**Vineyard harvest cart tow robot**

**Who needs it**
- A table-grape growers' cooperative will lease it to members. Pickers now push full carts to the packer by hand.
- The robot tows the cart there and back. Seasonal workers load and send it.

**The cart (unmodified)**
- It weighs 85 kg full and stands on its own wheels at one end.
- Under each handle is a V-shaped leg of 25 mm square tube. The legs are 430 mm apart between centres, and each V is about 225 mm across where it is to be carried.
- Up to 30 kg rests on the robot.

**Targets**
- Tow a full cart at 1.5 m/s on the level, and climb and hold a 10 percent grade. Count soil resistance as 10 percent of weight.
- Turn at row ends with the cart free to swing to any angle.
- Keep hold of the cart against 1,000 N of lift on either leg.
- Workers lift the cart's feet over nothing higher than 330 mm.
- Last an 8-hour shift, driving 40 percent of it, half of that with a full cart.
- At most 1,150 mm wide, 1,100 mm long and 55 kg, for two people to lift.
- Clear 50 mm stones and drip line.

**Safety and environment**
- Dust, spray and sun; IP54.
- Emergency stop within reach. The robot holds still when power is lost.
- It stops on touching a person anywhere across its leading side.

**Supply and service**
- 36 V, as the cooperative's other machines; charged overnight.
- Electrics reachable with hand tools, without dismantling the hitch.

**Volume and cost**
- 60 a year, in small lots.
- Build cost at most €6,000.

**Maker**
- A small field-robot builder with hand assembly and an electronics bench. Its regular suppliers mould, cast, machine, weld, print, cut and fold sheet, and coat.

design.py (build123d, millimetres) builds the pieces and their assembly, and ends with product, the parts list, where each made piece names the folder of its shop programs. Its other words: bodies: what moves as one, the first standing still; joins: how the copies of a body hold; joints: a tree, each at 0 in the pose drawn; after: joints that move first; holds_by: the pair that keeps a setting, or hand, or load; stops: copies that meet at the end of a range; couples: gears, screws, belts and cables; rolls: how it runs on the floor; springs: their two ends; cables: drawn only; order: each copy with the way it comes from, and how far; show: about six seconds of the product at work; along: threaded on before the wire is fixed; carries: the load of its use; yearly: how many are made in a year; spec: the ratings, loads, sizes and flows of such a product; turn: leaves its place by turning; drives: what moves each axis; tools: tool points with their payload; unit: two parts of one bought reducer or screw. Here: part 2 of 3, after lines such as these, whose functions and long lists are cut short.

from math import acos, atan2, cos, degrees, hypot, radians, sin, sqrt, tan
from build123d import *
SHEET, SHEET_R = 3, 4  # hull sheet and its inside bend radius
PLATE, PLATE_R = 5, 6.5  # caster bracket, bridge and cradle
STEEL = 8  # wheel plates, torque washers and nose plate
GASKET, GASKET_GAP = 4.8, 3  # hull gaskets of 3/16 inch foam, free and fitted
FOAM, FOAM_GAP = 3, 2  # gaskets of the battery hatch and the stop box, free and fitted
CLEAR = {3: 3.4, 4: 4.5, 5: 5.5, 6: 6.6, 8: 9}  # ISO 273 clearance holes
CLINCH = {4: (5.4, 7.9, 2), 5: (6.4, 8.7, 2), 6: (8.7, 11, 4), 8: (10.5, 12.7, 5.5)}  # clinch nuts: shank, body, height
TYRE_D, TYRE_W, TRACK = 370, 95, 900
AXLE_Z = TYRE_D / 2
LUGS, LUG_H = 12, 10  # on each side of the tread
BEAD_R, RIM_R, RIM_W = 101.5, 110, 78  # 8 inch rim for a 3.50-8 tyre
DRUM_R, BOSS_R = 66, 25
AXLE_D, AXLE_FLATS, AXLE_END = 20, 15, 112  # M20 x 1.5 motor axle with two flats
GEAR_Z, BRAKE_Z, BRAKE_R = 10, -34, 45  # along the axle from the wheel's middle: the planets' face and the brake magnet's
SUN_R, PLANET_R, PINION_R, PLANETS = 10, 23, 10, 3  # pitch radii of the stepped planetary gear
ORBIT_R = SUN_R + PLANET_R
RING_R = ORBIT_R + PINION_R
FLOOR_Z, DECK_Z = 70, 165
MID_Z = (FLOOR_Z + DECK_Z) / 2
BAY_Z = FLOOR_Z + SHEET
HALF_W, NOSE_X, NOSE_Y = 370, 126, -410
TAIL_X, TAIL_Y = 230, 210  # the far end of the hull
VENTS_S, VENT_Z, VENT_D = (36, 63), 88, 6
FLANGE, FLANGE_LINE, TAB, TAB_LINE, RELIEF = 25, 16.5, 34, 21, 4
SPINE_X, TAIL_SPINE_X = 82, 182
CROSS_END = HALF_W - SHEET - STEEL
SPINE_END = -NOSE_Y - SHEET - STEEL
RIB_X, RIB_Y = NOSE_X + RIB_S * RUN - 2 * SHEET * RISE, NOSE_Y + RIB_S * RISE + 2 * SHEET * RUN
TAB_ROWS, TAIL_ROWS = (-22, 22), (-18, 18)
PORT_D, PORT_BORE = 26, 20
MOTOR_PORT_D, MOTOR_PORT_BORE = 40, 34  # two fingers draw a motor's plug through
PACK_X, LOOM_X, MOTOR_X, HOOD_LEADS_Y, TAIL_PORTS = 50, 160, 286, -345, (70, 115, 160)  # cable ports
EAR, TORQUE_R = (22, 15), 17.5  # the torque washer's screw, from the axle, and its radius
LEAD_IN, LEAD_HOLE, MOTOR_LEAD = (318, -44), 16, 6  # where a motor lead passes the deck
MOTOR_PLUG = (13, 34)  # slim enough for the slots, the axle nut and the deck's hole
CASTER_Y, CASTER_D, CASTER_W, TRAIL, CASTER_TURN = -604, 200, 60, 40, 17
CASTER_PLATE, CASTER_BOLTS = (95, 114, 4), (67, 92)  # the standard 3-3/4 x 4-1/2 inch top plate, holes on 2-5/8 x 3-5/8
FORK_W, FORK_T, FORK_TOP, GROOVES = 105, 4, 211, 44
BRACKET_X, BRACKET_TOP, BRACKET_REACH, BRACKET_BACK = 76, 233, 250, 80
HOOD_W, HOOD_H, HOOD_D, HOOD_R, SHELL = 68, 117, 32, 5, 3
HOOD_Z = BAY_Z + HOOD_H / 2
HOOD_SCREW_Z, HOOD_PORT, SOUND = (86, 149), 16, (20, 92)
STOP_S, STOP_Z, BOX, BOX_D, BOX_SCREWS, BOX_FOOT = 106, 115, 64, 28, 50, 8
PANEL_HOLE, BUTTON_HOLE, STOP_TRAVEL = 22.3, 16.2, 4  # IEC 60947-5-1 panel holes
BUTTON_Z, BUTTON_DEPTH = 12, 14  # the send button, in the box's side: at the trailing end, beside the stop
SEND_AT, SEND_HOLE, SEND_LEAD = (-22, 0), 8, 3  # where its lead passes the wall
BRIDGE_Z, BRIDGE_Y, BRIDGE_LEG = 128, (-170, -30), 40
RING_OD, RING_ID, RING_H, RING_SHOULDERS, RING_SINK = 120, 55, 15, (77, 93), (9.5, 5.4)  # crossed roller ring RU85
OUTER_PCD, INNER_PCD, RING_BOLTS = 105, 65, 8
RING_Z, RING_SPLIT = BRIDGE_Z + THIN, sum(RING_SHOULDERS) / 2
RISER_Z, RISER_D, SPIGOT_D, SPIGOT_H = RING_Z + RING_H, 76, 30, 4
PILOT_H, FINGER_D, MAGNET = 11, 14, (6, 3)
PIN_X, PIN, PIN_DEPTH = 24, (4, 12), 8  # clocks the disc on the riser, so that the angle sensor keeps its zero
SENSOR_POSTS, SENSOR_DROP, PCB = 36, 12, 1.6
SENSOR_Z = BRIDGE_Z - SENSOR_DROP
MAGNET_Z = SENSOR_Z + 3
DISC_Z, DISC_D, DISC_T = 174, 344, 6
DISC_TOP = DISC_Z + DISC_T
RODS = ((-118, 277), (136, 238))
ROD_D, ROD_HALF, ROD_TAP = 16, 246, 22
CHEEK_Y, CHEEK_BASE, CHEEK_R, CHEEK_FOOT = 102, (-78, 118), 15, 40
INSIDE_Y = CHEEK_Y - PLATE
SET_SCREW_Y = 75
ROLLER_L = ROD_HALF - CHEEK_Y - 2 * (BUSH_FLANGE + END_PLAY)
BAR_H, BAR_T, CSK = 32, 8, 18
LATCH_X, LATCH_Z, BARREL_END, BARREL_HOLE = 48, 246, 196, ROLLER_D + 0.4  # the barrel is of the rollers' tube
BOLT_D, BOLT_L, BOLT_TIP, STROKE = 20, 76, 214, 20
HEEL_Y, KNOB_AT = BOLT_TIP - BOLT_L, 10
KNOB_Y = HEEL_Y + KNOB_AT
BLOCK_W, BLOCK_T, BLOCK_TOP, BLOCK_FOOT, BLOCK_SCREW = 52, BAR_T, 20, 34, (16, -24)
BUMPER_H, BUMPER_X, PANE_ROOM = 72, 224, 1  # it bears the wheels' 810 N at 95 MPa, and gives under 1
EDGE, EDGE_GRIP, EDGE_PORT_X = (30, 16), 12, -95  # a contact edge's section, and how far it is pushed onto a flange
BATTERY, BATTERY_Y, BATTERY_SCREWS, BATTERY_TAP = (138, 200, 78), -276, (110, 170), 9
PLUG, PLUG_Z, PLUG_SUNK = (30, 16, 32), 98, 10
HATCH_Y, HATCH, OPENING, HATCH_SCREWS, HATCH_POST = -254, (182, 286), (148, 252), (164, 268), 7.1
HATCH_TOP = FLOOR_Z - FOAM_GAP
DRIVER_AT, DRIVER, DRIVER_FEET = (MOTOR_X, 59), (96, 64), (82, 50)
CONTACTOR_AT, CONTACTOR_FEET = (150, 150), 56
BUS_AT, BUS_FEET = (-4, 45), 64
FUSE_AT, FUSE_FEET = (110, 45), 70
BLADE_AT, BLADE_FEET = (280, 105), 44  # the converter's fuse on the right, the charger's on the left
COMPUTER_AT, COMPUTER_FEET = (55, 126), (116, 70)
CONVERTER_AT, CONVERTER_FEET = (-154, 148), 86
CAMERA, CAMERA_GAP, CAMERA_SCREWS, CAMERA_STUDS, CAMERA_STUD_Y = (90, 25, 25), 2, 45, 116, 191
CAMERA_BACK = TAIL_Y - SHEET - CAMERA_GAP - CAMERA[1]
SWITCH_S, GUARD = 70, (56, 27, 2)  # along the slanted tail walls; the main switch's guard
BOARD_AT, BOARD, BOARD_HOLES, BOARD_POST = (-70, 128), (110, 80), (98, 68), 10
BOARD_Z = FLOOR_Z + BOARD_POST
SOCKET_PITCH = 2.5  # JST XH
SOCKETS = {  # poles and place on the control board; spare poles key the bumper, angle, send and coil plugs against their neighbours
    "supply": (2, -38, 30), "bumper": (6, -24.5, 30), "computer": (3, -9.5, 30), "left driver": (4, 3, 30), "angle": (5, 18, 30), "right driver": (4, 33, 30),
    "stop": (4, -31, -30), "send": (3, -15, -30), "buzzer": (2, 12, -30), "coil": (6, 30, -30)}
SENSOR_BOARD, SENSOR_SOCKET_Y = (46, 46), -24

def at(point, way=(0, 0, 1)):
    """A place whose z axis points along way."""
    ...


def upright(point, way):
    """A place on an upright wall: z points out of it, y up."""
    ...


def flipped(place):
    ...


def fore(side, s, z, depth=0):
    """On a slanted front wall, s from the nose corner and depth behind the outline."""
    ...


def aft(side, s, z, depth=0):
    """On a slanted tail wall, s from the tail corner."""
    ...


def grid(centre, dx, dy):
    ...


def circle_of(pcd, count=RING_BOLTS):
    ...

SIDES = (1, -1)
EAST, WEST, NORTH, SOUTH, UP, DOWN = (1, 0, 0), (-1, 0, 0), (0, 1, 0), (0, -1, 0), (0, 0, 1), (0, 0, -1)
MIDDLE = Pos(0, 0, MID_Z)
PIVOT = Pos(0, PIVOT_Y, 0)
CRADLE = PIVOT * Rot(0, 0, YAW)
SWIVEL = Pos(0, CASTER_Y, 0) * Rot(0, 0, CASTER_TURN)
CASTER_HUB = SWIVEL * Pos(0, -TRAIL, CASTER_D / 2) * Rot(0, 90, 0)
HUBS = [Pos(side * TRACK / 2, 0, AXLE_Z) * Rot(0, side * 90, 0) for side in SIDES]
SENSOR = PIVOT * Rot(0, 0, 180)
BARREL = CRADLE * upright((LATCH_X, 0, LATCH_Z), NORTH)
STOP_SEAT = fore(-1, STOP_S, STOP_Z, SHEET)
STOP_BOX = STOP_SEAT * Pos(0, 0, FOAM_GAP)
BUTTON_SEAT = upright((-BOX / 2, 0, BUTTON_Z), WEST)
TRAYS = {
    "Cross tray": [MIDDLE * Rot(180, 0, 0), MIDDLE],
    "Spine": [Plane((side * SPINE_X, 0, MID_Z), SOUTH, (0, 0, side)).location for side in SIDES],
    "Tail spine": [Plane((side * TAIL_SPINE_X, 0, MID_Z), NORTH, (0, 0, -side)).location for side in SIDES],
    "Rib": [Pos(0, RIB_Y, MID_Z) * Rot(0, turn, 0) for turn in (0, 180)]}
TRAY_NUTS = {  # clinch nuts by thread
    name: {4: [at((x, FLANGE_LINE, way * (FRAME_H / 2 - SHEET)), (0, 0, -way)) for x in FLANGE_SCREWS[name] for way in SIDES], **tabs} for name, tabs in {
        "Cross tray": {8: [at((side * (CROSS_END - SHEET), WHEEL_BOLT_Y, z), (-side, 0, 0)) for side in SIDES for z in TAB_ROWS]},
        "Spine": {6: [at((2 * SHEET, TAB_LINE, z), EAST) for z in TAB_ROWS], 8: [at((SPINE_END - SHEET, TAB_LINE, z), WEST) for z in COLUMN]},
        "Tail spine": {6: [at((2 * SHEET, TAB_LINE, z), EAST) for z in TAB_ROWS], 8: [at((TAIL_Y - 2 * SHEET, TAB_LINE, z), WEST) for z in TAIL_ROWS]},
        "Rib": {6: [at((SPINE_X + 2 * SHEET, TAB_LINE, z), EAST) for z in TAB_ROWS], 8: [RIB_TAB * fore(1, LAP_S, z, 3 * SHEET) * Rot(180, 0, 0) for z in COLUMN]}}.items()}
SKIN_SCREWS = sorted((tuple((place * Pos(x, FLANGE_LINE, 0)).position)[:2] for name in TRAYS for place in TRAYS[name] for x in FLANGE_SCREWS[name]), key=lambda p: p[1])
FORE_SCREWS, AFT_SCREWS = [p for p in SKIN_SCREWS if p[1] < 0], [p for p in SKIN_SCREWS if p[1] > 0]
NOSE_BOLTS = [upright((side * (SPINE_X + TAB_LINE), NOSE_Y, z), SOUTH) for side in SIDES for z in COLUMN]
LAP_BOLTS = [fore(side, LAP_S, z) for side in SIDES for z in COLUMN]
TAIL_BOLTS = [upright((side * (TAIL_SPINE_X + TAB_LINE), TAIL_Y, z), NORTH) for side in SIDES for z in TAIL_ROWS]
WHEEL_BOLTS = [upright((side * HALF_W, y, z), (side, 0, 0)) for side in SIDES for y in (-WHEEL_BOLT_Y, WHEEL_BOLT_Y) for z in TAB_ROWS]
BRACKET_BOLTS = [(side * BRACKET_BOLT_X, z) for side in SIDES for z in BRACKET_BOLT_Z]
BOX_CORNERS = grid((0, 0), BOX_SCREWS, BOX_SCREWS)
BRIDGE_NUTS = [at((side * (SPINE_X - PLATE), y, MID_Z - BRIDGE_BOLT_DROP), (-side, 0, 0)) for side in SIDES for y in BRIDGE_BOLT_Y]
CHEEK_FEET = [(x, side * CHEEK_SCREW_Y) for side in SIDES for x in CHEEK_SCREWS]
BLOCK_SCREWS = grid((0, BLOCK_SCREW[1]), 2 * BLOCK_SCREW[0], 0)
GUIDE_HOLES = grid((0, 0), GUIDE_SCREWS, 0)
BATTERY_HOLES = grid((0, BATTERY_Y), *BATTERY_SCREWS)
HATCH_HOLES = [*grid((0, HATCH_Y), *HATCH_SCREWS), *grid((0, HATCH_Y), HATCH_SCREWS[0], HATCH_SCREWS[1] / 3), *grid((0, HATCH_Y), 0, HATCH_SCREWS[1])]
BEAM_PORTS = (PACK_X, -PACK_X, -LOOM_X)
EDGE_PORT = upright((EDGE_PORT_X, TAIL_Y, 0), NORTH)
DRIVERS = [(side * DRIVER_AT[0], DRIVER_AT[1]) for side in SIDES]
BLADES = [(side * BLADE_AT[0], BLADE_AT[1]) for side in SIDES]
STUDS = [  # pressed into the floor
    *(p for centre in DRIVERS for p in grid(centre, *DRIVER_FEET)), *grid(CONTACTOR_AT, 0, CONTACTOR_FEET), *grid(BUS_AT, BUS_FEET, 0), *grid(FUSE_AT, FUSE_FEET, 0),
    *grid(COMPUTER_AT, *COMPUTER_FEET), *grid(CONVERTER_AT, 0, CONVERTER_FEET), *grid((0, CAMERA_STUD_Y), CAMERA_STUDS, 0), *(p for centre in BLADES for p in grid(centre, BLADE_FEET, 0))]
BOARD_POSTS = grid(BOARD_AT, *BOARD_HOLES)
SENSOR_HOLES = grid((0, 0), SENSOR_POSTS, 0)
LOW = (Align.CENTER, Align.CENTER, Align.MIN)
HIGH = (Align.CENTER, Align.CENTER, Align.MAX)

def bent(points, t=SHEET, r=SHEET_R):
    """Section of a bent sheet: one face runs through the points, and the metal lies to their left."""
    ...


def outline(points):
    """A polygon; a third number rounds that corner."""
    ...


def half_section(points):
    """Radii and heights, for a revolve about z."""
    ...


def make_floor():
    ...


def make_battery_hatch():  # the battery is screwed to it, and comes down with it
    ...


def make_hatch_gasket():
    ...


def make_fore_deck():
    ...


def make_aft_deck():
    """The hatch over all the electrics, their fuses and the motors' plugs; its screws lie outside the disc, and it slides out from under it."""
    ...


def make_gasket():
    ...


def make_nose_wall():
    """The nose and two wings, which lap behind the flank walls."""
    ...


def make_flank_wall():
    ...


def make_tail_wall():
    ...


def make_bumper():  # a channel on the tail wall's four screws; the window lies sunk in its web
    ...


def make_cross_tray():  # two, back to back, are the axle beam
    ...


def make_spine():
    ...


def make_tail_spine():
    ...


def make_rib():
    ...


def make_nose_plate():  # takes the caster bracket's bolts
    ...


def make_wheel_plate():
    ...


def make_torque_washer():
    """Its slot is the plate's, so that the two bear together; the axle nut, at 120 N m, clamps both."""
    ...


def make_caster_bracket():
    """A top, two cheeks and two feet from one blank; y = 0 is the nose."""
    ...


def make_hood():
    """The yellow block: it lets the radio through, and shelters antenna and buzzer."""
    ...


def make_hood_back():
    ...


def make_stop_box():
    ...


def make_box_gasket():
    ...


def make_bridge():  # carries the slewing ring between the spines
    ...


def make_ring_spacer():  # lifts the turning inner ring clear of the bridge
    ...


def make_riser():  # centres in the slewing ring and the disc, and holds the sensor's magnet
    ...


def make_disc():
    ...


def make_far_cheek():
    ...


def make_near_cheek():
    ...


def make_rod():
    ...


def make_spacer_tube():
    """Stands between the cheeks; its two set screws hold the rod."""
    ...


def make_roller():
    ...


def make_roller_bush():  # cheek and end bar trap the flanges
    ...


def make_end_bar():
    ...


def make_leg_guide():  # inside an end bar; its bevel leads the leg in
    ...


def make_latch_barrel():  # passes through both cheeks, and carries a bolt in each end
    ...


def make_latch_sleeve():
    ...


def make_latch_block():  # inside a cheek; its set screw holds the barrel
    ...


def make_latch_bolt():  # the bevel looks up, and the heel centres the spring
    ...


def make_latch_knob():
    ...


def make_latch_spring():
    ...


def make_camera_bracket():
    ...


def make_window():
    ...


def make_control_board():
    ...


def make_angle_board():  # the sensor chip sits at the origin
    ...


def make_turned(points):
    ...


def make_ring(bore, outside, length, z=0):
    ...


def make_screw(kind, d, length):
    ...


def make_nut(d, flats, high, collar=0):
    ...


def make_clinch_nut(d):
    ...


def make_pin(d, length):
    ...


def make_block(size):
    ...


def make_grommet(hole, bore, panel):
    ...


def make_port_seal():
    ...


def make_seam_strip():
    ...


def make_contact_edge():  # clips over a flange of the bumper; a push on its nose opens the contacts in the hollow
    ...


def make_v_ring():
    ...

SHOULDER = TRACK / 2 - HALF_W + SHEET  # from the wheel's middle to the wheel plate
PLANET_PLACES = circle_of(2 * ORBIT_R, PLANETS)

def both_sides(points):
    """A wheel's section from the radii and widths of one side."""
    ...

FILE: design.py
def make_tyre():
    crown, half = TYRE_D / 2, TYRE_W / 2
    carcass = [(BEAD_R, RIM_W / 2 - 3), (RIM_R + 1, RIM_W / 2 - 3), (122, half - 5, 14), (146, half - 2, 20), (crown - LUG_H - 5, half - 13, 22), (crown - LUG_H, 14, 30)]
    air = [(BEAD_R, RIM_W / 2 - 10), (RIM_R + 4, RIM_W / 2 - 10), (126, half - 11, 10), (145, half - 8, 14), (crown - LUG_H - 10, half - 18, 16), (crown - LUG_H - 6, 13, 20)]
    tread = [(148, half - 8), (152, half), (crown - 11, half, 6), (crown - 2, half - 18, 30), (crown, 14, 60)]
    lug = [(-11, 13, 4), (5, 13, 12), (half + 1, -7), (half + 1, -35), (3, -12, 14), (-11, -11, 4)]  # across and along the tread
    bars = [Rot(0, 0, 180 / LUGS * k) * Plane((130, 0, 0), UP, EAST).location * outline([((-1) ** k * p[0], *p[1:]) for p in lug]) for k in range(2 * LUGS)]
    with BuildPart() as part:
        extrude([bar.face() for bar in bars], amount=crown - 120)
        revolve(Rot(0, 0, 7) * both_sides(tread), Axis.Z, mode=Mode.INTERSECT)
        revolve(Rot(0, 0, 7) * both_sides(carcass), Axis.Z)
        revolve(both_sides(air), Axis.Z, mode=Mode.SUBTRACT)
    return part.part


def make_hub_rim():
    half = RIM_W / 2
    side = [(BEAD_R - 3.5, half - 6), (BEAD_R + 1, half), (RIM_R, half, 1), (RIM_R, half - 3), (BEAD_R, half - 3)]
    with BuildPart() as part:
        revolve(both_sides(side), Axis.Z)
    return part.part


def make_hub_shell():
    """The black drum, with the web and barrel that carry the rim, and the valve."""
    barrel = BEAD_R - 3.55
    with BuildPart() as part:
        revolve(half_section([(58, -42), (DRUM_R, -42), (DRUM_R, -2, 4), (barrel - 3, -2, 3), (barrel - 3, -32), (barrel, -32), (barrel, 32), (barrel - 3, 32), (barrel - 3, 3, 3),
                              (DRUM_R, 3, 4), (DRUM_R, 42, 5), (22, 47, 3), (21, 56, 3), (0, 56), (0, 52), (16, 52), (16, 41), (58, 39)]), Axis.Z)
        with PolarLocations((DRUM_R + barrel) / 2 - 2, 6):
            Box(barrel - DRUM_R, 6, 30)
        with Locations(Rot(0, 0, 30) * at((barrel - 4, 0, 12), (-1, 0, 1.4))):
            Cylinder(3.5, 26, align=LOW)
    return part.part


def make_hub_cover():
    with BuildPart() as part:
        revolve(half_section([(DRUM_R, -42), (DRUM_R, -45, 1.5), (BOSS_R + 3, -52, 4), (BOSS_R, -66, 2), (15, -66), (15, -59), (21, -59), (21, -46), (54, -42)]), Axis.Z)
        with PolarLocations(BOSS_R + 1, 6):
            with Locations((0, 0, -57)):
                Box(6, 5, 14)
        with PolarLocations(DRUM_R - 5, 6, 30):
            with Locations((0, 0, -44)):
                Cylinder(3.5, 4.5, align=HIGH)
    return part.part


def make_hub_axle():
    """The hollow axle, with the planet carrier and its pins."""
    with BuildPart() as part:
        revolve(half_section([(4, -AXLE_END), (AXLE_D / 2 - 1, -AXLE_END), (AXLE_D / 2, 1 - AXLE_END), (AXLE_D / 2, -SHOULDER), (13, -SHOULDER), (13, -68), (10, -68), (10, GEAR_Z - 18), (6, GEAR_Z - 18),
                              (6, GEAR_Z + 23), (ORBIT_R + 7, GEAR_Z + 23), (ORBIT_R + 7, GEAR_Z + 28), (6, GEAR_Z + 28), (6, 50), (0, 50), (0, -26), (4, -26)]), Axis.Z)
        with Locations(*((0, side * (AXLE_FLATS / 2 + 2), -SHOULDER) for side in SIDES)):
            Box(AXLE_D, 4, AXLE_END, align=HIGH, mode=Mode.SUBTRACT)
        with Locations(*((*p, GEAR_Z) for p in PLANET_PLACES)):
            Cylinder(4, 23, align=LOW)
    return part.part


def make_brake_magnet():  # fast on the axle, with its coil, its springs and the plate that they press the disc against
    return make_turned([(10, BRAKE_Z - 8.5), (BRAKE_R, BRAKE_Z - 8.5), (BRAKE_R, BRAKE_Z), (14, BRAKE_Z), (14, BRAKE_Z + 4.8), (BRAKE_R, BRAKE_Z + 4.8), (BRAKE_R, BRAKE_Z + 7), (10, BRAKE_Z + 7)])


def make_hub_stator():
    with BuildPart() as part:
        revolve(half_section([(10, -35), (28, -35), (28, -11), (18, -11), (18, -19), (10, -19)]), Axis.Z)
        with PolarLocations(38, 18):
            with Locations((0, 0, -23)):
                Box(21, 9, 24)
    return part.part


def make_hub_rotor():  # the magnet bell and the sun
    with BuildPart() as part:
        revolve(half_section([(53, BRAKE_Z - GEAR_Z + 2.7), (56.5, BRAKE_Z - GEAR_Z + 2.7), (56.5, -4), (SUN_R, -4), (SUN_R, 8), (6.5, 8), (6.5, -8), (12, -8), (12, -17), (15, -17), (15, -7), (53, -7)]), Axis.Z)
        with PolarLocations(51.5, 20):
            with Locations((0, 0, -23)):
                Box(3.6, 13, 24)
    return part.part


def make_hub_planet():
    return make_turned([(4.05, 0), (PLANET_R - 0.2, 0), (PLANET_R - 0.2, 8), (PINION_R - 0.2, 8), (PINION_R - 0.2, 22.5), (4.05, 22.5)])


# ---------------------------------------------------------------- bought caster
CASTER_TOP = BRACKET_TOP - PLATE
CASTER_UNDER = CASTER_TOP - CASTER_PLATE[2]


def make_caster_plate():
    """The top plate, with the upper ball race and the kingpin."""
    with BuildPart() as part:
        with BuildSketch(Plane.XY.offset(CASTER_UNDER)):
            RectangleRounded(*CASTER_PLATE[:2], 8)
            with GridLocations(*CASTER_BOLTS, 2, 2):
                Circle(CLEAR[8] / 2, mode=Mode.SUBTRACT)
        extrude(amount=CASTER_PLATE[2])
        revolve(half_section([(0, CASTER_UNDER), (40, CASTER_UNDER), (38, FORK_TOP + 6), (8, FORK_TOP + 6), (8, FORK_TOP - FORK_T - 0.1), (22, FORK_TOP - FORK_T - 0.1),
                              (18, FORK_TOP - FORK_T - 4), (0, FORK_TOP - FORK_T - 4)]), Axis.Z)
    return part.part


def make_caster_fork():
    """The pressed fork, with its through bolt, spacers and nut."""
    half, hub = FORK_W / 2, (-TRAIL, CASTER_D / 2)
    with BuildPart() as part:
        with BuildSketch(Plane.XZ):
            add(bent([(half, hub[1] - 30), (half, FORK_TOP), (-half, FORK_TOP), (-half, hub[1] - 30)], FORK_T, 6))
        extrude(amount=CASTER_D, both=True)
        with BuildSketch(Plane.YZ):
            add(outline([(40, FORK_TOP + 1), (-40, FORK_TOP + 1), (-42, FORK_TOP - 25), (hub[0] - 17, hub[1] - 20, 14), (hub[0] + 10, hub[1] - 20, 14), (40, FORK_TOP - 25)]))
        extrude(amount=FORK_W, both=True, mode=Mode.INTERSECT)
        with Locations((0, 0, FORK_TOP)):
            Cylinder(35, 5.9, align=LOW)
            Hole(8.1, 12)
        with Locations(at((0, *hub), EAST)):
            Cylinder(6, FORK_W)
            with Locations(*(at((0, 0, side * 24), (0, 0, side)) for side in SIDES)):
                Cylinder(7.5, half - 25, align=LOW)
            with Locations(at((0, 0, -half), DOWN)):
                Cylinder(5, 17, align=LOW)
        for side, high in ((1, 7), (-1, 9)):
            with BuildSketch(Plane((side * half, *hub), z_dir=(side, 0, 0))):
                RegularPolygon(8, 6, major_radius=False)
            extrude(amount=high)
    return part.part


def make_caster_hub():
    side = [(14, 24), (17, 24), (18, 4), (46, 4, 4), (48, 20, 2), (58, 24), (58, 21), (51, 18)]
    with BuildPart() as part:
        revolve(both_sides(side), Axis.Z)
        with BuildSketch():
            with PolarLocations(32, 4):
                RegularPolygon(5, 6, major_radius=False)
        extrude(amount=9, both=True)
    return part.part


def make_caster_tyre():
    crown, half = CASTER_D / 2, CASTER_W / 2
    side = [(51, 18), (58, 21), (68, half, 12), (crown - 7, half, 10), (crown, half - 17, 25)]
    air = [(51, 12), (68, half - 6, 8), (crown - 13, half - 6, 6), (crown - 7, half - 18, 12)]
    with BuildPart() as groove:
        extrude(half_section([(crown + 1, 4), (crown + 1, half + 1), (crown - 14, half + 1), (crown - 7, half - 7), (crown - 3, 12), (crown - 3, 4)]), amount=1.6, both=True)
    with BuildPart() as part:
        revolve(both_sides(side), Axis.Z)
        with PolarLocations(0, GROOVES):
            add(groove.part, mode=Mode.SUBTRACT)
        with PolarLocations(0, GROOVES, 180 / GROOVES):
            add(groove.part, rotation=(180, 0, 0), mode=Mode.SUBTRACT)
        revolve(both_sides(air), Axis.Z, mode=Mode.SUBTRACT)
    return part.part


# ---------------------------------------------------------------- bought slewing ring
def race(face, shoulder, split):
    """Section of one ring, with its half of the sunken seals."""
    return half_section([(face / 2, 0), (shoulder / 2, 0), (shoulder / 2, 0.5), (split / 2, 0.5), (split / 2, RING_H - 0.5), (shoulder / 2, RING_H - 0.5), (shoulder / 2, RING_H), (face / 2, RING_H)])


def make_outer_ring():
    with BuildPart() as part:
        revolve(race(RING_OD, RING_SHOULDERS[1], RING_SPLIT + 0.1), Axis.Z)
        with Locations(*((x, y, RING_H) for x, y in circle_of(OUTER_PCD))):
            CounterBoreHole(CLEAR[5] / 2, RING_SINK[0] / 2, RING_SINK[1])
    return part.part


def make_inner_ring():
    with BuildPart() as part:
        revolve(race(RING_ID, RING_SHOULDERS[0], RING_SPLIT), Axis.Z)
        with Locations(*circle_of(INNER_PCD)):
            Hole(2.5)  # M5
    return part.part


# ---------------------------------------------------------------- bought electrics
def foot_plate(size, holes):
    with BuildSketch() as shape:
        RectangleRounded(*size, 5)
        with Locations(*holes):
            Circle(CLEAR[4] / 2, mode=Mode.SUBTRACT)
    return shape.sketch


DRIVER_TOP, MOTOR_SOCKET, MOTOR_SUNK = 26, (20, 14), 8
DRIVER_PLUGS = {"minus": (-16, 7), "plus": (16, 15), "signal": (-16, 24)}


def make_driver():  # the floor is its heat sink; the motor's socket faces the port in the beam
    with BuildPart() as part:
        extrude(foot_plate(DRIVER, grid((0, 0), *DRIVER_FEET)), amount=SHEET)
        Box(68, 60, DRIVER_TOP - 6, align=LOW)
        Box(*MOTOR_SOCKET, MID_Z - BAY_Z + MOTOR_SOCKET[0] / 2, align=(Align.CENTER, Align.MAX, Align.MIN))
        with Locations(at((0, -MOTOR_SOCKET[1], MID_Z - BAY_Z), SOUTH)):
            Hole(MOTOR_PLUG[0] / 2 - 0.02, MOTOR_SUNK)
        with Locations(*DRIVER_PLUGS.values()):
            Box(12, 8, DRIVER_TOP, align=LOW)
    return part.part


CONTACTOR_H, CONTACTOR_TOP, CONTACTOR_STUDS, COIL_Z = 38, 54, 20, 20


def make_contactor():
    with BuildPart() as part:
        extrude(foot_plate((30, 70), grid((0, 0), 0, CONTACTOR_FEET)), amount=SHEET)
        Cylinder(20, CONTACTOR_H, align=LOW)
        with Locations(*grid((0, 0), 0, CONTACTOR_STUDS)):
            Cylinder(5, CONTACTOR_TOP, align=LOW)
        with Locations((-21, 0, COIL_Z)):
            Box(10, 10, 8)
    return part.part


BUS_TOP, BUS_PITCH = 26, 14


def make_bus_bar():
    with BuildPart() as part:
        extrude(foot_plate((78, 22), grid((0, 0), BUS_FEET, 0)), amount=SHEET)
        Box(48, 20, 15, align=LOW)
        with GridLocations(BUS_PITCH, 0, 3, 1):
            Cylinder(5, BUS_TOP, align=LOW)
    return part.part


FUSE_TOP, FUSE_STUDS = 26, 30


def make_fuse_holder():
    with BuildPart() as part:
        extrude(foot_plate((84, 24), grid((0, 0), FUSE_FEET, 0)), amount=SHEET)
        Box(52, 24, 16, align=LOW)
        with Locations(*grid((0, 0), FUSE_STUDS, 0)):
            Cylinder(5, FUSE_TOP, align=LOW)
    return part.part


BLADE_TOP, BLADE_TABS = 26, 14


def make_blade_fuse():
    with BuildPart() as part:
        extrude(foot_plate((56, 18), grid((0, 0), BLADE_FEET, 0)), amount=SHEET)
        Box(28, 18, BLADE_TOP - 6, align=LOW)
        with Locations(*grid((0, 0), BLADE_TABS, 0)):
            Box(4, 8, BLADE_TOP, align=LOW)
    return part.part


COMPUTER = (100, 90, 30)
COMPUTER_PLUGS = {"supply": (-30, 36), "board": (0, 36), "camera": (30, 36), "antenna": (-30, -36)}


def make_computer():
    with BuildPart() as part:
        extrude(foot_plate((130, COMPUTER[1]), grid((0, 0), *COMPUTER_FEET)), amount=SHEET)
        Box(*COMPUTER, align=LOW)
        with GridLocations(8, 0, 12, 1):
            Box(2, 54, COMPUTER[2] + 8, align=LOW)
        with Locations(*COMPUTER_PLUGS.values()):
            Box(12, 8, COMPUTER[2] + 6, align=LOW)
    return part.part


CONVERTER = (50, 70, 18)
CONVERTER_PLUGS = {"plus": (12, -25), "minus": (-12, -25), "computer": (-12, 25), "board": (12, 25)}


def make_converter():
    with BuildPart() as part:
        extrude(foot_plate((CONVERTER[0], 100), grid((0, 0), 0, CONVERTER_FEET)), amount=SHEET)
        Box(*CONVERTER, align=LOW)
        with Locations(*CONVERTER_PLUGS.values()):
            Box(10, 8, CONVERTER[2] + 6, align=LOW)
    return part.part


def make_battery():  # the sockets for load and charger are sunk in its back
    with BuildPart() as part:
        Box(*BATTERY, align=LOW)
        fillet(part.edges().filter_by(Axis.Z), 3)
        with Locations(*((side * PACK_X, BATTERY[1] / 2, PLUG_Z - HATCH_TOP) for side in SIDES)):
            Box(PLUG[0] - 0.1, 2 * PLUG_SUNK, PLUG[1] - 0.1, mode=Mode.SUBTRACT)
        with Locations(*grid((0, 0), *BATTERY_SCREWS)):
            Hole(2.5, BATTERY_TAP)  # M5
    return part.part


def make_camera():
    with BuildPart() as part:
        with BuildSketch():
            RectangleRounded(CAMERA[0], CAMERA[2], 10)
        extrude(amount=CAMERA[1])
        with Locations(*grid((0, 0), CAMERA_SCREWS, 0)):
            Hole(1.5, 5)  # M3
        with Locations(*((x, 0, CAMERA[1]) for x in (-30, -10, 20, 32))):
            Hole(4, 1)
    return part.part


def make_stop_switch():
    return make_turned([(0, -38), (10.5, -38), (10.5, -14), (11, -14), (11, 0), (15, 0), (15, 5, 1), (9, 5), (9, 24), (0, 24)])


def make_stop_knob():
    base = 5 + STOP_TRAVEL
    return make_turned([(9.1, base), (17, base), (20, base + 4, 3), (20, base + 22, 8), (12, base + 26, 12), (0, base + 26), (0, 30), (9.1, 30)])


SWITCH_DEPTH, SWITCH_STUD_R = 36, 4.5
BATTERY_STUD, LOAD_STUD = -10, 10


def make_main_switch():  # fitted from inside
    with BuildPart() as part:
        revolve(half_section([(0, -26), (19, -26), (19, 0), (11, 0), (11, 12), (9, 12), (9, 16), (0, 16)]), Axis.Z)
        Box(6, 19, 28, align=LOW)
        with Locations((BATTERY_STUD, 0), (LOAD_STUD, 0)):
            Cylinder(SWITCH_STUD_R, SWITCH_DEPTH, align=HIGH)
    return part.part


def make_switch_guard():  # stands higher than the handle
    d, high, wall = GUARD
    return make_turned([(PANEL_HOLE / 2, 0), (d / 2, 0, 3), (d / 2, high), (d / 2 - wall, high), (d / 2 - wall, wall, 1), (PANEL_HOLE / 2, wall)])


PANEL_DEPTH = 26


def make_charge_socket():  # with its cap
    return make_turned([(0, -PANEL_DEPTH), (9, -PANEL_DEPTH), (9, -14), (11, -14), (11, 0), (14, 0), (14, 3), (10, 3), (10, 9, 1), (0, 9)])


def make_send_button():
    return make_turned([(0, -BUTTON_DEPTH), (6, -BUTTON_DEPTH), (6, -7), (8, -7), (8, 0), (9, 0), (9, 2), (6.5, 2), (6.5, 4, 1), (0, 4)])


SOCKET_H = 10


def make_socket(poles):  # JST XH header with its plug
    return make_block(((poles + 1) * SOCKET_PITCH, 5.8, SOCKET_H))


# ---------------------------------------------------------------- where the copies stand
def on_floor(point, lift=0):
    return Pos(*point, BAY_Z + lift)


def on_trays(thread):
    return [place * nut for name in TRAYS for place in TRAYS[name] for nut in TRAY_NUTS[name].get(thread, [])]


def on_rod(rod, y, way=1):
    return CRADLE * at((rod[0], y, rod[1]), (0, way, 0))


GEARS = [hub * Pos(0, 0, GEAR_Z) for hub in HUBS]
WHEEL_PLATES = [Plane((x, 0, AXLE_Z), NORTH, EAST).location for x in (CROSS_END, -CROSS_END - STEEL)]
TORQUE_WASHERS = [Plane((x, 0, AXLE_Z), NORTH, EAST).location for x in (CROSS_END - STEEL, -CROSS_END)]
AXLE_NUTS = [at((side * (CROSS_END - STEEL), 0, AXLE_Z), (-side, 0, 0)) for side in SIDES]
TORQUE_SCREWS = [at((side * (CROSS_END - STEEL), EAR[0], AXLE_Z + EAR[1]), (-side, 0, 0)) for side in SIDES]
FLOOR_SCREWS = [at((*p, FLOOR_Z), DOWN) for p in SKIN_SCREWS]
DECK_SCREWS = [Pos(*p, DECK_Z - 0.05) for p in FORE_SCREWS + AFT_SCREWS]
RIB_BOLTS = [at((side * SPINE_X, RIB_Y + TAB_LINE, MID_Z + z), (-side, 0, 0)) for side in SIDES for z in TAB_ROWS]
BEAM_BOLTS = [at((side * (x + TAB_LINE), way * SHEET, MID_Z + z), (0, way, 0)) for x, way in ((SPINE_X, 1), (TAIL_SPINE_X, -1)) for side in SIDES for z in TAB_ROWS]
BRIDGE_BOLTS = [flipped(p) * Pos(0, 0, PLATE + SHEET) for p in BRIDGE_NUTS]
RING_NUTS = [PIVOT * at((*p, BRIDGE_Z - PLATE), DOWN) for p in circle_of(OUTER_PCD)]
RING_SCREWS = [PIVOT * Pos(*p, RING_Z + RING_H - RING_SINK[1]) for p in circle_of(OUTER_PCD)]
DISC_NUTS = [CRADLE * at((*p, DISC_Z), DOWN) for p in CHEEK_FEET]
HOOD = upright((0, NOSE_Y - SHEET, HOOD_Z), SOUTH)
HOOD_INSERTS = [at((0, NOSE_Y - SHEET, z), NORTH) for z in HOOD_SCREW_Z]
HOOD_SCREWS = [at((0, -SPINE_END, z), NORTH) for z in HOOD_SCREW_Z]
BOX_NUTS = [flipped(STOP_SEAT * Pos(*p, -SHEET)) for p in BOX_CORNERS]
BOX_BOLTS = [STOP_BOX * Pos(*p, BOX_D - 3) for p in BOX_CORNERS]
STOP_FACE = STOP_BOX * Pos(0, 0, BOX_D)
SWITCH, CHARGE, BUTTON = aft(1, SWITCH_S, MID_Z, SHEET), aft(-1, SWITCH_S, MID_Z), STOP_BOX * BUTTON_SEAT
PANEL_NUTS = [flipped(STOP_FACE * Pos(0, 0, -SHELL - 1)), SWITCH * Pos(0, 0, SHEET + GUARD[2]), flipped(CHARGE * Pos(0, 0, -SHEET))]
BUMPER_BOLTS = [place * Pos(0, 0, SHEET) for place in TAIL_BOLTS]
EDGES = [Pos(0, TAIL_Y + FLANGE - EDGE_GRIP, MID_Z + side * (BUMPER_H - SHEET) / 2) for side in SIDES]
PORT_SEALS = [upright((0, -SPINE_END, MID_Z), SOUTH), flipped(MIDDLE * EDGE_PORT * Pos(0, 0, SHEET))]
CASTER_HOLES = grid((0, CASTER_Y), *CASTER_BOLTS)
STUD_NUTS = [on_floor(p, SHEET) for p in STUDS]
HATCH_BOLTS, BATTERY_BOLTS = ([at((*p, HATCH_TOP - SHEET), DOWN) for p in holes] for holes in (HATCH_HOLES, BATTERY_HOLES))
BATTERY_PLUGS = [upright((side * PACK_X, BATTERY_Y + BATTERY[1] / 2 - PLUG_SUNK, PLUG_Z), NORTH) for side in SIDES]
MOTOR_PLUGS = [at((x, y - MOTOR_SOCKET[1] + MOTOR_SUNK, MID_Z), SOUTH) for x, y in DRIVERS]
BEAM_GROMMETS = [at((x, SHEET, MID_Z), NORTH) for x in BEAM_PORTS]
MOTOR_GROMMETS = [at((side * MOTOR_X, SHEET, MID_Z), NORTH) for side in SIDES]
SPINE_GROMMETS = [at((-SPINE_X, HOOD_LEADS_Y, MID_Z), EAST), at((-LOOM_X, RIB_Y, MID_Z), SOUTH), *(at((side * TAIL_SPINE_X, y, MID_Z), (-side, 0, 0)) for side in SIDES for y in TAIL_PORTS)]
SOCKET_PLACES = {poles: [Pos(*BOARD_AT, BOARD_Z) * Pos(x, y, PCB) for n, x, y in SOCKETS.values() if n == poles] for poles in (2, 3, 4, 5, 6)}
ANGLE_SOCKET = (12.5, 14, 6)  # JST XH, side entry, with its plug
ROLLERS = [on_rod(rod, side * (CHEEK_Y + ROD_HALF) / 2) for rod in RODS for side in SIDES]
BUSHES = [roller * at((0, 0, way * ROLLER_L / 2), (0, 0, way)) for roller in ROLLERS for way in SIDES]
TUBES = [CRADLE * Plane((x, 0, z), (1, 0, -1), NORTH).location for x, z in RODS]
SET_SCREWS = [tube * at((ROD_D / 2 + 4, 0, side * SET_SCREW_Y), EAST) for tube in TUBES for side in SIDES]
BAR_MIDDLE, BAR_WAY = [(a + b) / 2 for a, b in zip(*RODS)], (RODS[1][0] - RODS[0][0], 0, RODS[1][1] - RODS[0][1])
END_BARS = [CRADLE * Plane((BAR_MIDDLE[0], side * ROD_HALF, BAR_MIDDLE[1]), BAR_WAY, (0, side, 0)).location for side in SIDES]
BAR_SCREWS = [on_rod(rod, side * (ROD_HALF + BAR_T - 0.05), side) for side in SIDES for rod in RODS]
GUIDES = [bar * Rot(*turn) for bar, turn in zip(END_BARS, ((180, 0, 0), (0, 180, 0)))]

GUIDE_BOLTS = [bar * Pos(*p, BAR_T - 0.05) for bar in END_BARS for p in GUIDE_HOLES]
BARREL_ENDS = [BARREL * Rot(0, turn, 0) for turn in (0, 180)]
SLEEVES, BOLTS = ([end * Pos(0, 0, y) for end in BARREL_ENDS] for y in (BARREL_END, HEEL_Y))
KNOBS = [BARREL * at((BOLT_D / 2, 0, side * KNOB_Y), EAST) for side in SIDES]
BLOCKS = [CRADLE * upright((LATCH_X, y, LATCH_Z), SOUTH) for y in (INSIDE_Y, BLOCK_T - INSIDE_Y)]
LATCH_SCREWS = [end * Pos(*p, CHEEK_Y) for end in BARREL_ENDS for p in BLOCK_SCREWS]
BARREL_SCREWS = [block * at((-BLOCK_W / 2, 0, BLOCK_T / 2), WEST) for block in BLOCKS]
CAMERA_BOLTS = [at((side * CAMERA_SCREWS / 2, CAMERA_BACK - SHEET, MID_Z), SOUTH) for side in SIDES]
HOOD_FLOOR = HOOD_D - SHELL - 1
ANTENNA, BUZZER = (50, 20, 6), (14, 9)

if __name__ == "__main__":
    cross_tray, spine, tail_spine, rib, gasket, flank_wall = make_cross_tray(), make_spine(), make_tail_spine(), make_rib(), make_gasket(), make_flank_wall()
    wheel_plate, torque_washer, driver, motor_plug, contact_edge = make_wheel_plate(), make_torque_washer(), make_driver(), make_pin(*MOTOR_PLUG), make_contact_edge()
    tyre, rim, shell, cover, axle, stator = make_tyre(), make_hub_rim(), make_hub_shell(), make_hub_cover(), make_hub_axle(), make_hub_stator()
    rotor, planet, ring_gear, hall_board = make_hub_rotor(), make_hub_planet(), make_ring(2 * RING_R + 0.4, 116, 13, 9), make_ring(20, 88, PCB, -35 - PCB)
    brake_magnet, armature, brake_disc = make_brake_magnet(), make_ring(28, 2 * BRAKE_R, 2.5, BRAKE_Z), make_ring(64, 106, 2, BRAKE_Z + 2.7)
    inner_bearing, outer_bearing, rotor_bearing = make_ring(20.1, 42, 12, -59), make_ring(12.1, 32, 10, 42), make_ring(12.1, 24, 6, -14)
    hub_seal, caster_bearing = make_ring(20.1, 30, 6, -66), make_ring(12.1, 28, 8, 15.9)
    rod, tube, roller, bush, end_bar, guide = make_rod(), make_spacer_tube(), make_roller(), make_roller_bush(), make_end_bar(), make_leg_guide()
    block, sleeve, bolt, knob = make_latch_block(), make_latch_sleeve(), make_latch_bolt(), make_latch_knob()
    clinch = {d: make_clinch_nut(d) for d in CLINCH}
    socket = {poles: make_socket(poles) for poles in SOCKET_PLACES}
    floor_screw, deck_screw, wall_screw, long_screw = make_screw("button", 4, 10), make_screw("flush", 4, 10), make_screw("button", 8, 16), make_screw("button", 8, 20)
    frame_screw, tab_screw = (make_screw("cap", 6, length) for length in (16, 12))
    ring_screw, disc_screw, guide_screw, barrel_screw = make_screw("cap", 5, 20), make_screw("cap", 5, 45), make_screw("flush", 4, 16), make_screw("set", 4, 12)
    bracket_screw, caster_bolt, bar_screw, latch_screw = make_screw("cap", 8, 16), make_screw("hex", 8, 20), make_screw("flush", 8, 25), make_screw("button", 6, 16)
    torque_screw, hood_screw, box_screw = make_screw("cap", 5, 16), make_screw("cap", 4, 20), make_screw("cap", 4, 35)
    hatch_screw, battery_screw, hatch_post = make_screw("button", 4, 8), make_screw("button", 5, 10), make_ring(4, HATCH_POST, SHEET + FOAM_GAP)
    board_screw, set_screw, washer = make_screw("button", 3, 6), make_screw("set", 4, 4), make_ring(8.4, 16, 1.6)
    stud_nut, caster_nut, axle_nut, panel_nut = make_nut(4, 7, 3.2, 1.8), make_nut(8, 13, 6.8, 2.4), make_nut(AXLE_D, 30, 10), make_nut(22, 27, 4)
    stud, insert, board_post, sensor_post = make_pin(4, 12), make_ring(4, 5, 6, -6), make_ring(3, 4.2, BOARD_POST), make_ring(3, 4.2, SENSOR_DROP)
    beam_grommet, spine_grommet, deck_grommet = make_grommet(PORT_D, PORT_BORE, 2 * SHEET), make_grommet(PORT_D, PORT_BORE, SHEET), make_grommet(LEAD_HOLE, MOTOR_LEAD - 0.8, SHEET)
    motor_grommet, port_seal, plug, blade_fuse = make_grommet(MOTOR_PORT_D, MOTOR_PORT_BORE, 2 * SHEET), make_port_seal(), make_block(PLUG), make_blade_fuse()
    assembly = Compound(children=[
        Location((0, 0, FLOOR_Z)) * make_floor(),  # Floor-1
        *[place * cross_tray for place in TRAYS["Cross tray"]],  # Cross tray
        *[place * spine for place in TRAYS["Spine"]],  # Spine
        *[place * tail_spine for place in TRAYS["Tail spine"]],  # Tail spine
        *[place * rib for place in TRAYS["Rib"]],  # Rib
        upright((0, -SPINE_END, MID_Z), SOUTH) * make_nose_plate(),  # Nose plate-1
        *[place * wheel_plate for place in WHEEL_PLATES],  # Wheel plate
        MIDDLE * make_nose_wall(),  # Nose wall-1
        *[MIDDLE * Rot(0, turn, 0) * flank_wall for turn in (0, 180)],  # Flank wall
        MIDDLE * make_tail_wall(),  # Tail wall-1
        MIDDLE * make_bumper(),  # Bumper-1
        *[place * contact_edge for place in EDGES],  # Contact edge
        *[Location((0, 0, z)) * gasket for z in (BAY_Z, DECK_Z - SHEET - GASKET)],  # Gasket
        Location((0, 0, DECK_Z - SHEET)) * make_fore_deck(),  # Fore deck-1
        Location((0, 0, DECK_Z - SHEET)) * make_aft_deck(),  # Aft deck-1
        Location((0, 0, DECK_Z)) * make_seam_strip(),  # Seam strip-1
        *[place * clinch[4] for place in on_trays(4) + BOX_NUTS],  # Clinch nut M4
        *[place * clinch[5] for place in RING_NUTS],  # Clinch nut M5
        *[place * clinch[6] for place in on_trays(6) + BRIDGE_NUTS + DISC_NUTS],  # Clinch nut M6
        *[place * clinch[8] for place in on_trays(8)],  # Clinch nut M8
        *[place * floor_screw for place in FLOOR_SCREWS],  # Floor screw
        *[place * deck_screw for place in DECK_SCREWS],  # Deck screw
        *[place * tab_screw for place in RIB_BOLTS + BRIDGE_BOLTS],  # Tab screw
        *[place * frame_screw for place in BEAM_BOLTS],  # Beam screw
        *[MIDDLE * place * wall_screw for place in LAP_BOLTS + BUMPER_BOLTS],  # Wall screw
        *[MIDDLE * place * long_screw for place in NOSE_BOLTS + WHEEL_BOLTS],  # Plate screw
        *[Location((*p, FLOOR_Z)) * stud for p in STUDS],  # Floor stud
        *[place * stud_nut for place in STUD_NUTS],  # Stud nut
        *[place * beam_grommet for place in BEAM_GROMMETS],  # Beam grommet
        *[place * motor_grommet for place in MOTOR_GROMMETS],  # Motor grommet
        *[place * spine_grommet for place in SPINE_GROMMETS],  # Spine grommet
        *[Location((side * LEAD_IN[0], LEAD_IN[1], DECK_Z)) * deck_grommet for side in SIDES],  # Deck grommet
        flipped(fore(1, sum(VENTS_S) / 2, VENT_Z, 2 * SHEET)) * make_block((46, 16, 0.5)),  # Vent patch-1

        *[place * axle for place in HUBS],  # Hub axle
        *[place * stator for place in GEARS],  # Hub stator
        *[place * hall_board for place in GEARS],  # Hall board
        *[place * rotor for place in GEARS],  # Hub rotor
        *[place * rotor_bearing for place in GEARS],  # Rotor bearing
        *[place * Pos(p) * planet for place in GEARS for p in PLANET_PLACES],  # Hub planet
        *[place * ring_gear for place in GEARS],  # Ring gear
        *[place * brake_magnet for place in HUBS],  # Brake magnet
        *[place * armature for place in HUBS],  # Brake armature
        *[place * brake_disc for place in HUBS],  # Brake disc
        *[place * shell for place in HUBS],  # Hub shell
        *[place * cover for place in HUBS],  # Hub cover
        *[place * inner_bearing for place in HUBS],  # Cover bearing
        *[place * outer_bearing for place in HUBS],  # Shell bearing
        *[place * hub_seal for place in HUBS],  # Hub seal
        *[place * rim for place in HUBS],  # Rim
        *[Location((side * TRACK / 2, 0, AXLE_Z), (0, 90, 0)) * tyre for side in SIDES],  # Tyre
        *[place * torque_washer for place in TORQUE_WASHERS],  # Torque washer
        *[place * torque_screw for place in TORQUE_SCREWS],  # Torque screw
        *[place * axle_nut for place in AXLE_NUTS],  # Axle nut
        *[place * motor_plug for place in MOTOR_PLUGS],  # Motor plug

        Location((0, NOSE_Y, 0)) * make_caster_bracket(),  # Caster bracket-1
        *[at((x, NOSE_Y - PLATE, z), SOUTH) * bracket_screw for x, z in BRACKET_BOLTS],  # Bracket screw
        Location((0, CASTER_Y, 0)) * make_caster_plate(),  # Caster plate-1
        SWIVEL * make_caster_fork(),  # Caster fork-1
        CASTER_HUB * make_caster_hub(),  # Caster hub-1
        CASTER_HUB * make_caster_tyre(),  # Caster tyre-1
        *[CASTER_HUB * Rot(turn, 0, 0) * caster_bearing for turn in (0, 180)],  # Caster bearing
        *[Location((*p, BRACKET_TOP)) * washer for p in CASTER_HOLES],  # Caster washer
        *[Location((*p, BRACKET_TOP + 1.6)) * caster_bolt for p in CASTER_HOLES],  # Caster bolt
        *[at((*p, CASTER_UNDER), DOWN) * caster_nut for p in CASTER_HOLES],  # Caster nut
        HOOD * make_hood(),  # Hood-1
        HOOD * Pos(0, 0, -SHEET) * make_hood_back(),  # Hood back-1
        *[place * port_seal for place in PORT_SEALS],  # Port seal
        *[place * insert for place in HOOD_INSERTS],  # Hood insert
        *[place * hood_screw for place in HOOD_SCREWS],  # Hood screw
        flipped(HOOD * Pos(0, HOOD_H / 2 - 16, HOOD_FLOOR)) * make_block(ANTENNA),  # Antenna-1
        flipped(HOOD * Pos(SOUND[0], SOUND[1] - HOOD_Z, HOOD_FLOOR)) * make_pin(*BUZZER),  # Buzzer-1
        STOP_SEAT * make_box_gasket(),  # Box gasket-1
        STOP_SEAT * Pos(SEND_AT) * make_grommet(SEND_HOLE, SEND_LEAD + 1, SHEET),  # Send grommet-1
        STOP_BOX * make_stop_box(),  # Stop box-1
        *[place * box_screw for place in BOX_BOLTS],  # Box screw
        STOP_FACE * make_stop_switch(),  # Stop switch-1
        STOP_FACE * make_stop_knob(),  # Stop knob-1
        BUTTON * make_send_button(),  # Send button-1
        flipped(BUTTON * Pos(0, 0, -SHELL)) * make_nut(16, 19, 3),  # Button nut-1

        Location((0, 0, 0)) * make_bridge(),  # Bridge-1
        PIVOT * Pos(0, 0, BRIDGE_Z) * make_ring_spacer(),  # Ring spacer-1
        PIVOT * Pos(0, 0, RING_Z) * make_outer_ring(),  # Outer ring-1
        CRADLE * Pos(0, 0, RING_Z) * make_inner_ring(),  # Inner ring-1
        *[place * ring_screw for place in RING_SCREWS],  # Ring screw
        *[PIVOT * at((*p, BRIDGE_Z), DOWN) * sensor_post for p in SENSOR_HOLES],  # Sensor standoff
        SENSOR * Pos(0, 0, SENSOR_Z - PCB) * make_angle_board(),  # Angle board-1
        SENSOR * Pos(0, SENSOR_SOCKET_Y - 5, SENSOR_Z) * make_block(ANGLE_SOCKET),  # Angle socket-1
        *[PIVOT * at((*p, SENSOR_Z - PCB), DOWN) * board_screw for p in SENSOR_HOLES],  # Sensor screw
        CRADLE * Pos(0, 0, RISER_Z) * make_riser(),  # Riser-1
        CRADLE * Pos(PIN_X, 0, DISC_Z - PIN_DEPTH) * make_ring(2.4, *PIN),  # Disc pin-1
        PIVOT * Pos(0, 0, MAGNET_Z) * make_pin(*MAGNET),  # Magnet-1
        PIVOT * Pos(0, 0, DECK_Z) * make_v_ring(),  # V-ring-1
        CRADLE * Pos(0, 0, DISC_Z) * make_disc(),  # Disc-1
        *[CRADLE * Pos(*p, DISC_TOP) * disc_screw for p in circle_of(INNER_PCD)],  # Disc screw
        CRADLE * make_far_cheek(),  # Far cheek-1
        CRADLE * make_near_cheek(),  # Near cheek-1
        *[CRADLE * Pos(*p, DISC_TOP + PLATE) * frame_screw for p in CHEEK_FEET],  # Cheek screw
        *[on_rod(p, 0) * rod for p in RODS],  # Rod
        *[place * tube for place in TUBES],  # Spacer tube
        *[place * set_screw for place in SET_SCREWS],  # Set screw
        *[place * roller for place in ROLLERS],  # Roller
        *[place * bush for place in BUSHES],  # Roller bush
        *[place * end_bar for place in END_BARS],  # End bar
        *[place * bar_screw for place in BAR_SCREWS],  # Bar screw
        *[place * guide for place in GUIDES],  # Leg guide
        *[place * guide_screw for place in GUIDE_BOLTS],  # Guide screw
        BARREL * make_latch_barrel(),  # Latch barrel-1
        *[place * sleeve for place in SLEEVES],  # Latch sleeve
        *[place * block for place in BLOCKS],  # Latch block
        *[place * latch_screw for place in LATCH_SCREWS],  # Latch screw
        *[place * barrel_screw for place in BARREL_SCREWS],  # Barrel screw
        *[place * bolt for place in BOLTS],  # Latch bolt
        *[place * knob for place in KNOBS],  # Latch knob
        BARREL * Pos(0, 0, -HEEL_Y) * make_latch_spring(),  # Latch spring-1

        Location((0, 0, HATCH_TOP - SHEET)) * make_battery_hatch(),  # Battery hatch-1
        Location((0, 0, HATCH_TOP)) * make_hatch_gasket(),  # Hatch gasket-1
        *[at((*p, BAY_Z), DOWN) * hatch_post for p in HATCH_HOLES],  # Hatch standoff
        *[place * hatch_screw for place in HATCH_BOLTS],  # Hatch screw
        Location((0, BATTERY_Y, HATCH_TOP)) * make_battery(),  # Battery-1
        *[place * battery_screw for place in BATTERY_BOLTS],  # Battery screw
        *[place * plug for place in BATTERY_PLUGS],  # Battery plug
        on_floor(FUSE_AT) * make_fuse_holder(),  # Fuse holder-1
        *[on_floor(p) * blade_fuse for p in BLADES],  # Blade fuse
        on_floor(CONTACTOR_AT) * make_contactor(),  # Contactor-1
        on_floor(BUS_AT) * make_bus_bar(),  # Bus bar-1
        *[on_floor(p) * driver for p in DRIVERS],  # Motor driver
        on_floor(CONVERTER_AT) * make_converter(),  # Converter-1
        on_floor(COMPUTER_AT) * make_computer(),  # Computer-1
        *[Location((*p, FLOOR_Z)) * board_post for p in BOARD_POSTS],  # Board standoff
        Location((*BOARD_AT, BOARD_Z)) * make_control_board(),  # Control board-1
        *[Location((*p, BOARD_Z + PCB)) * board_screw for p in BOARD_POSTS],  # Board screw
        *[place * socket[2] for place in SOCKET_PLACES[2]],  # Socket 2 pole
        *[place * socket[3] for place in SOCKET_PLACES[3]],  # Socket 3 pole
        *[place * socket[4] for place in SOCKET_PLACES[4]],  # Socket 4 pole
        *[place * socket[5] for place in SOCKET_PLACES[5]],  # Socket 5 pole
        *[place * socket[6] for place in SOCKET_PLACES[6]],  # Socket 6 pole
        on_floor((0, 0)) * make_camera_bracket(),  # Camera bracket-1
        upright((0, CAMERA_BACK, MID_Z), NORTH) * make_camera(),  # Camera-1
        *[place * board_screw for place in CAMERA_BOLTS],  # Camera screw
        upright((0, TAIL_Y, MID_Z), NORTH) * make_window(),  # Window-1
        SWITCH * make_main_switch(),  # Main switch-1
        SWITCH * Pos(0, 0, SHEET) * make_switch_guard(),  # Switch guard-1
        CHARGE * make_charge_socket(),  # Charge socket-1
        *[place * panel_nut for place in PANEL_NUTS],  # Panel nut
    ])


# ---------------------------------------------------------------- the product
def copies(name, count, first=1):
    return [f"{name}-{k}" for k in range(first, first + count)]


def xyz(vector):
    return [round(v, 4) for v in vector]


def spot(place, x=0, y=0, z=0):
    return xyz((place * Pos(x, y, z)).position)


def way(place):
    return xyz(place.z_axis.direction)


def put(names, direction=UP, travel=120):
    return {"put": [names] if isinstance(names, str) else names, "from": list(direction), "travel": travel}


def fit(name, places, travel, first=1, sense=1):
    """Steps for fasteners, each along its own axis; those that go the same way share a step."""
    ways = {}
    for copy, place in zip(copies(name, len(places), first), places):
        ways.setdefault(tuple(sense * v + 0 for v in way(place)), []).append(copy)
    return [put(names, direction, travel) for direction, names in ways.items()]


def group(name, *steps):
    return {"group": name, "steps": list(steps)}


def made(folder, material, finish):
    return {"folder": folder, "material": material, "finish": finish}


def bought(name, finish, grams=None, material=None, threads=None):
    return {k: v for k, v in dict(bought=name, finish=finish, grams=grams, material=material, threads=threads).items() if v}


def thread(male, d, pitch, start, end, point=(0, 0)):
    return {"male": male, "d": d, "pitch": pitch, "from": [*point, start], "to": [*point, end]}


def lead(d, finish, *corners):
    """A cable along straight runs between the corners, bent to a little over three diameters."""
    points = [Vector(p) for p in corners]
    runs = [(b - a).normalized() for a, b in zip(points, points[1:])]
    through = [(points[0], runs[0])]
    for corner, a, b in zip(points[1:], runs, runs[1:]):
        turn, radius = radians(a.get_angle(b)), 3.2 * d
        reach = radius * tan(turn / 2)
        middle = corner + (b - a).normalized() * radius * (1 / cos(turn / 2) - 1)
        through += [(corner - a * reach, a), (middle, (a + b).normalized()), (corner + b * reach, b)]
    through.append((points[-1], runs[-1]))
    return {"d": d, "finish": finish, "through": [["hull", xyz(p), xyz(run)] for p, run in through]}


def rise(centre, offset, top, z):
    """From a terminal on a unit straight up to z."""
    x, y = centre[0] + offset[0], centre[1] + offset[1]
    return [(x, y, BAY_Z + top), (x, y, z)]


def from_socket(name, z):
    return rise(BOARD_AT, SOCKETS[name][1:], BOARD_Z + PCB + SOCKET_H - BAY_Z, z)


def to_driver(k, name, z):
    return rise(DRIVERS[k], DRIVER_PLUGS[name], DRIVER_TOP, z)[::-1]


def to_computer(name, z):
    return rise(COMPUTER_AT, COMPUTER_PLUGS[name], COMPUTER[2] + 6, z)[::-1]


def to_converter(name, z):
    return rise(CONVERTER_AT, CONVERTER_PLUGS[name], CONVERTER[2] + 6, z)[::-1]


def from_bus(k, z):
    return rise(BUS_AT, (k * BUS_PITCH, 0), BUS_TOP, z)


def from_blade(k, tab, z):
    return rise(BLADES[k], (tab * BLADE_TABS / 2, 0), BLADE_TOP, z)


def port(y, dy, dz, *xs):
    """A run across a spine, through the port at y."""
    return [(x, y + dy, MID_Z + dz) for x in xs]


def beam(x, dx, dz, *ys):
    """A run across the beam or a rib, through the port at x."""
    return [(x + dx, y, MID_Z + dz) for y in ys]


def from_pack(k, dx, bow, z):
    """From a battery plug in a bow, which lets the battery down through its hatch."""
    x, y, _ = spot(BATTERY_PLUGS[k], z=PLUG[2])
    return [(x + dx, y, PLUG_Z), (x + dx, y + 14, PLUG_Z), (bow + dx, -85, z)]


def at_contactor(stud, dx, z):
    return CONTACTOR_AT[0] + dx, CONTACTOR_AT[1] + stud * CONTACTOR_STUDS / 2, z


def at_switch(x, behind=0, up=0):
    return spot(SWITCH, x, up, 4 - SWITCH_DEPTH - behind)


def from_hood(dx, dz):
    """From the nose's port round the battery, and through spine and rib to the aft bay."""
    x, y = -SPINE_X + 8, -SPINE_END + 15
    return [(dx, NOSE_Y - 15, MID_Z), (dx, y + dx, MID_Z), (x, y + dx, MID_Z + dz), *port(HOOD_LEADS_Y, 0, dz, x, -130), *beam(-LOOM_X, 5, dz, RIB_Y - 14, 15)]


RED, BLACK, GREY = "red rubber", "black rubber", "grey rubber"
DRIVER_Y, SWITCH_Y, CONTACTOR_Y = TAIL_PORTS
LOW_Z, POWER_DZ, SIGNAL_DZ = 95, 3.5, -5
POWER_Z, SIGNAL_Z = MID_Z + POWER_DZ, MID_Z + SIGNAL_DZ
FUSE_OUT = FUSE_AT[0] + FUSE_STUDS / 2
ARCH = 20  # the converter's feed passes this high over the battery stud and its lead
# 36 V rail: battery, 25 Ah, 50 A peak -> 40 A fuse -> main switch -> contactor (80 A, precharged) -> two drivers, 25 A peak each, on 6 mm2 leads; back by the bus bar.
# 12 V rail: main switch's load stud -> 7.5 A fuse -> converter, limited to 3 A -> computer with camera (1.4 A) and control board (0.4 A, 1 A fuse). 3.3 V, 0.1 A: made on the control board.
# Hub motors, their Hall sensors and their brakes (36 V, 0.2 A): one lead each, through the hollow axle, the deck and the beam, to their driver. Drivers: CAN and enable from the control board.
# A brake is held off only while its driver has both supply and enable; springs apply it after the stop button, a contact edge, the main switch, a fuse or the battery's cut-out.
# Stop button: one closed contact feeds the contactor's coil (12 V, 0.3 A, switched by the control board), the other gives the drivers' enable, in series with both contact edges.
# Angle board, send button and buzzer: control board; the buzzer sounds for 3 s before a start. Camera (USB) and antenna: computer. Computer and control board: serial lead.
# Charge socket, 4 A -> 7.5 A fuse -> battery. The charger ends at 41 V, which leaves the battery room for the motors' braking current.
CABLES = [
    lead(5.5, RED, *from_pack(0, 7, -25, LOW_Z), *beam(PACK_X, 4, 0, -25, FUSE_AT[1]), *rise(FUSE_AT, (-FUSE_STUDS / 2, 0), FUSE_TOP, MID_Z)[::-1]),
    lead(5.5, RED, (FUSE_OUT, FUSE_AT[1] + 5, LOW_Z), (FUSE_OUT, 85, LOW_Z), *port(SWITCH_Y, 0, 0, 155, 248), at_switch(BATTERY_STUD, 4)),
    lead(5.5, RED, at_switch(LOAD_STUD + SWITCH_STUD_R), *port(CONTACTOR_Y, 0, 0, 230), at_contactor(1, 5, MID_Z)),
    lead(5.5, RED, at_contactor(-1, -5, POWER_Z), at_contactor(-1, -28, POWER_Z), *port(DRIVER_Y, 4, POWER_DZ, CONTACTOR_AT[0] - 28), *to_driver(0, "plus", POWER_Z)),
    lead(5.5, RED, at_contactor(-1, 0, BAY_Z + CONTACTOR_TOP), at_contactor(-1, 0, 146), (60, DRIVER_Y + 4, 146), (10, DRIVER_Y + 4, 146), *port(DRIVER_Y, 4, POWER_DZ, -40), *to_driver(1, "plus", POWER_Z)),
    lead(5.5, BLACK, *from_pack(0, -7, -25, LOW_Z), *beam(PACK_X, -4, 0, -25, BUS_AT[1]), *from_bus(1, MID_Z)[::-1]),
    lead(5.5, BLACK, *from_bus(0, POWER_Z), *port(DRIVER_Y, -4, POWER_DZ, 20), *to_driver(0, "minus", POWER_Z)),
    lead(5.5, BLACK, *from_bus(-1, POWER_Z), *port(DRIVER_Y, -4, POWER_DZ, -42), *to_driver(1, "minus", POWER_Z)),
    lead(3, RED, at_switch(LOAD_STUD, up=SWITCH_STUD_R), at_switch(LOAD_STUD, up=ARCH), *from_blade(0, 1, MID_Z + ARCH)[::-1]),
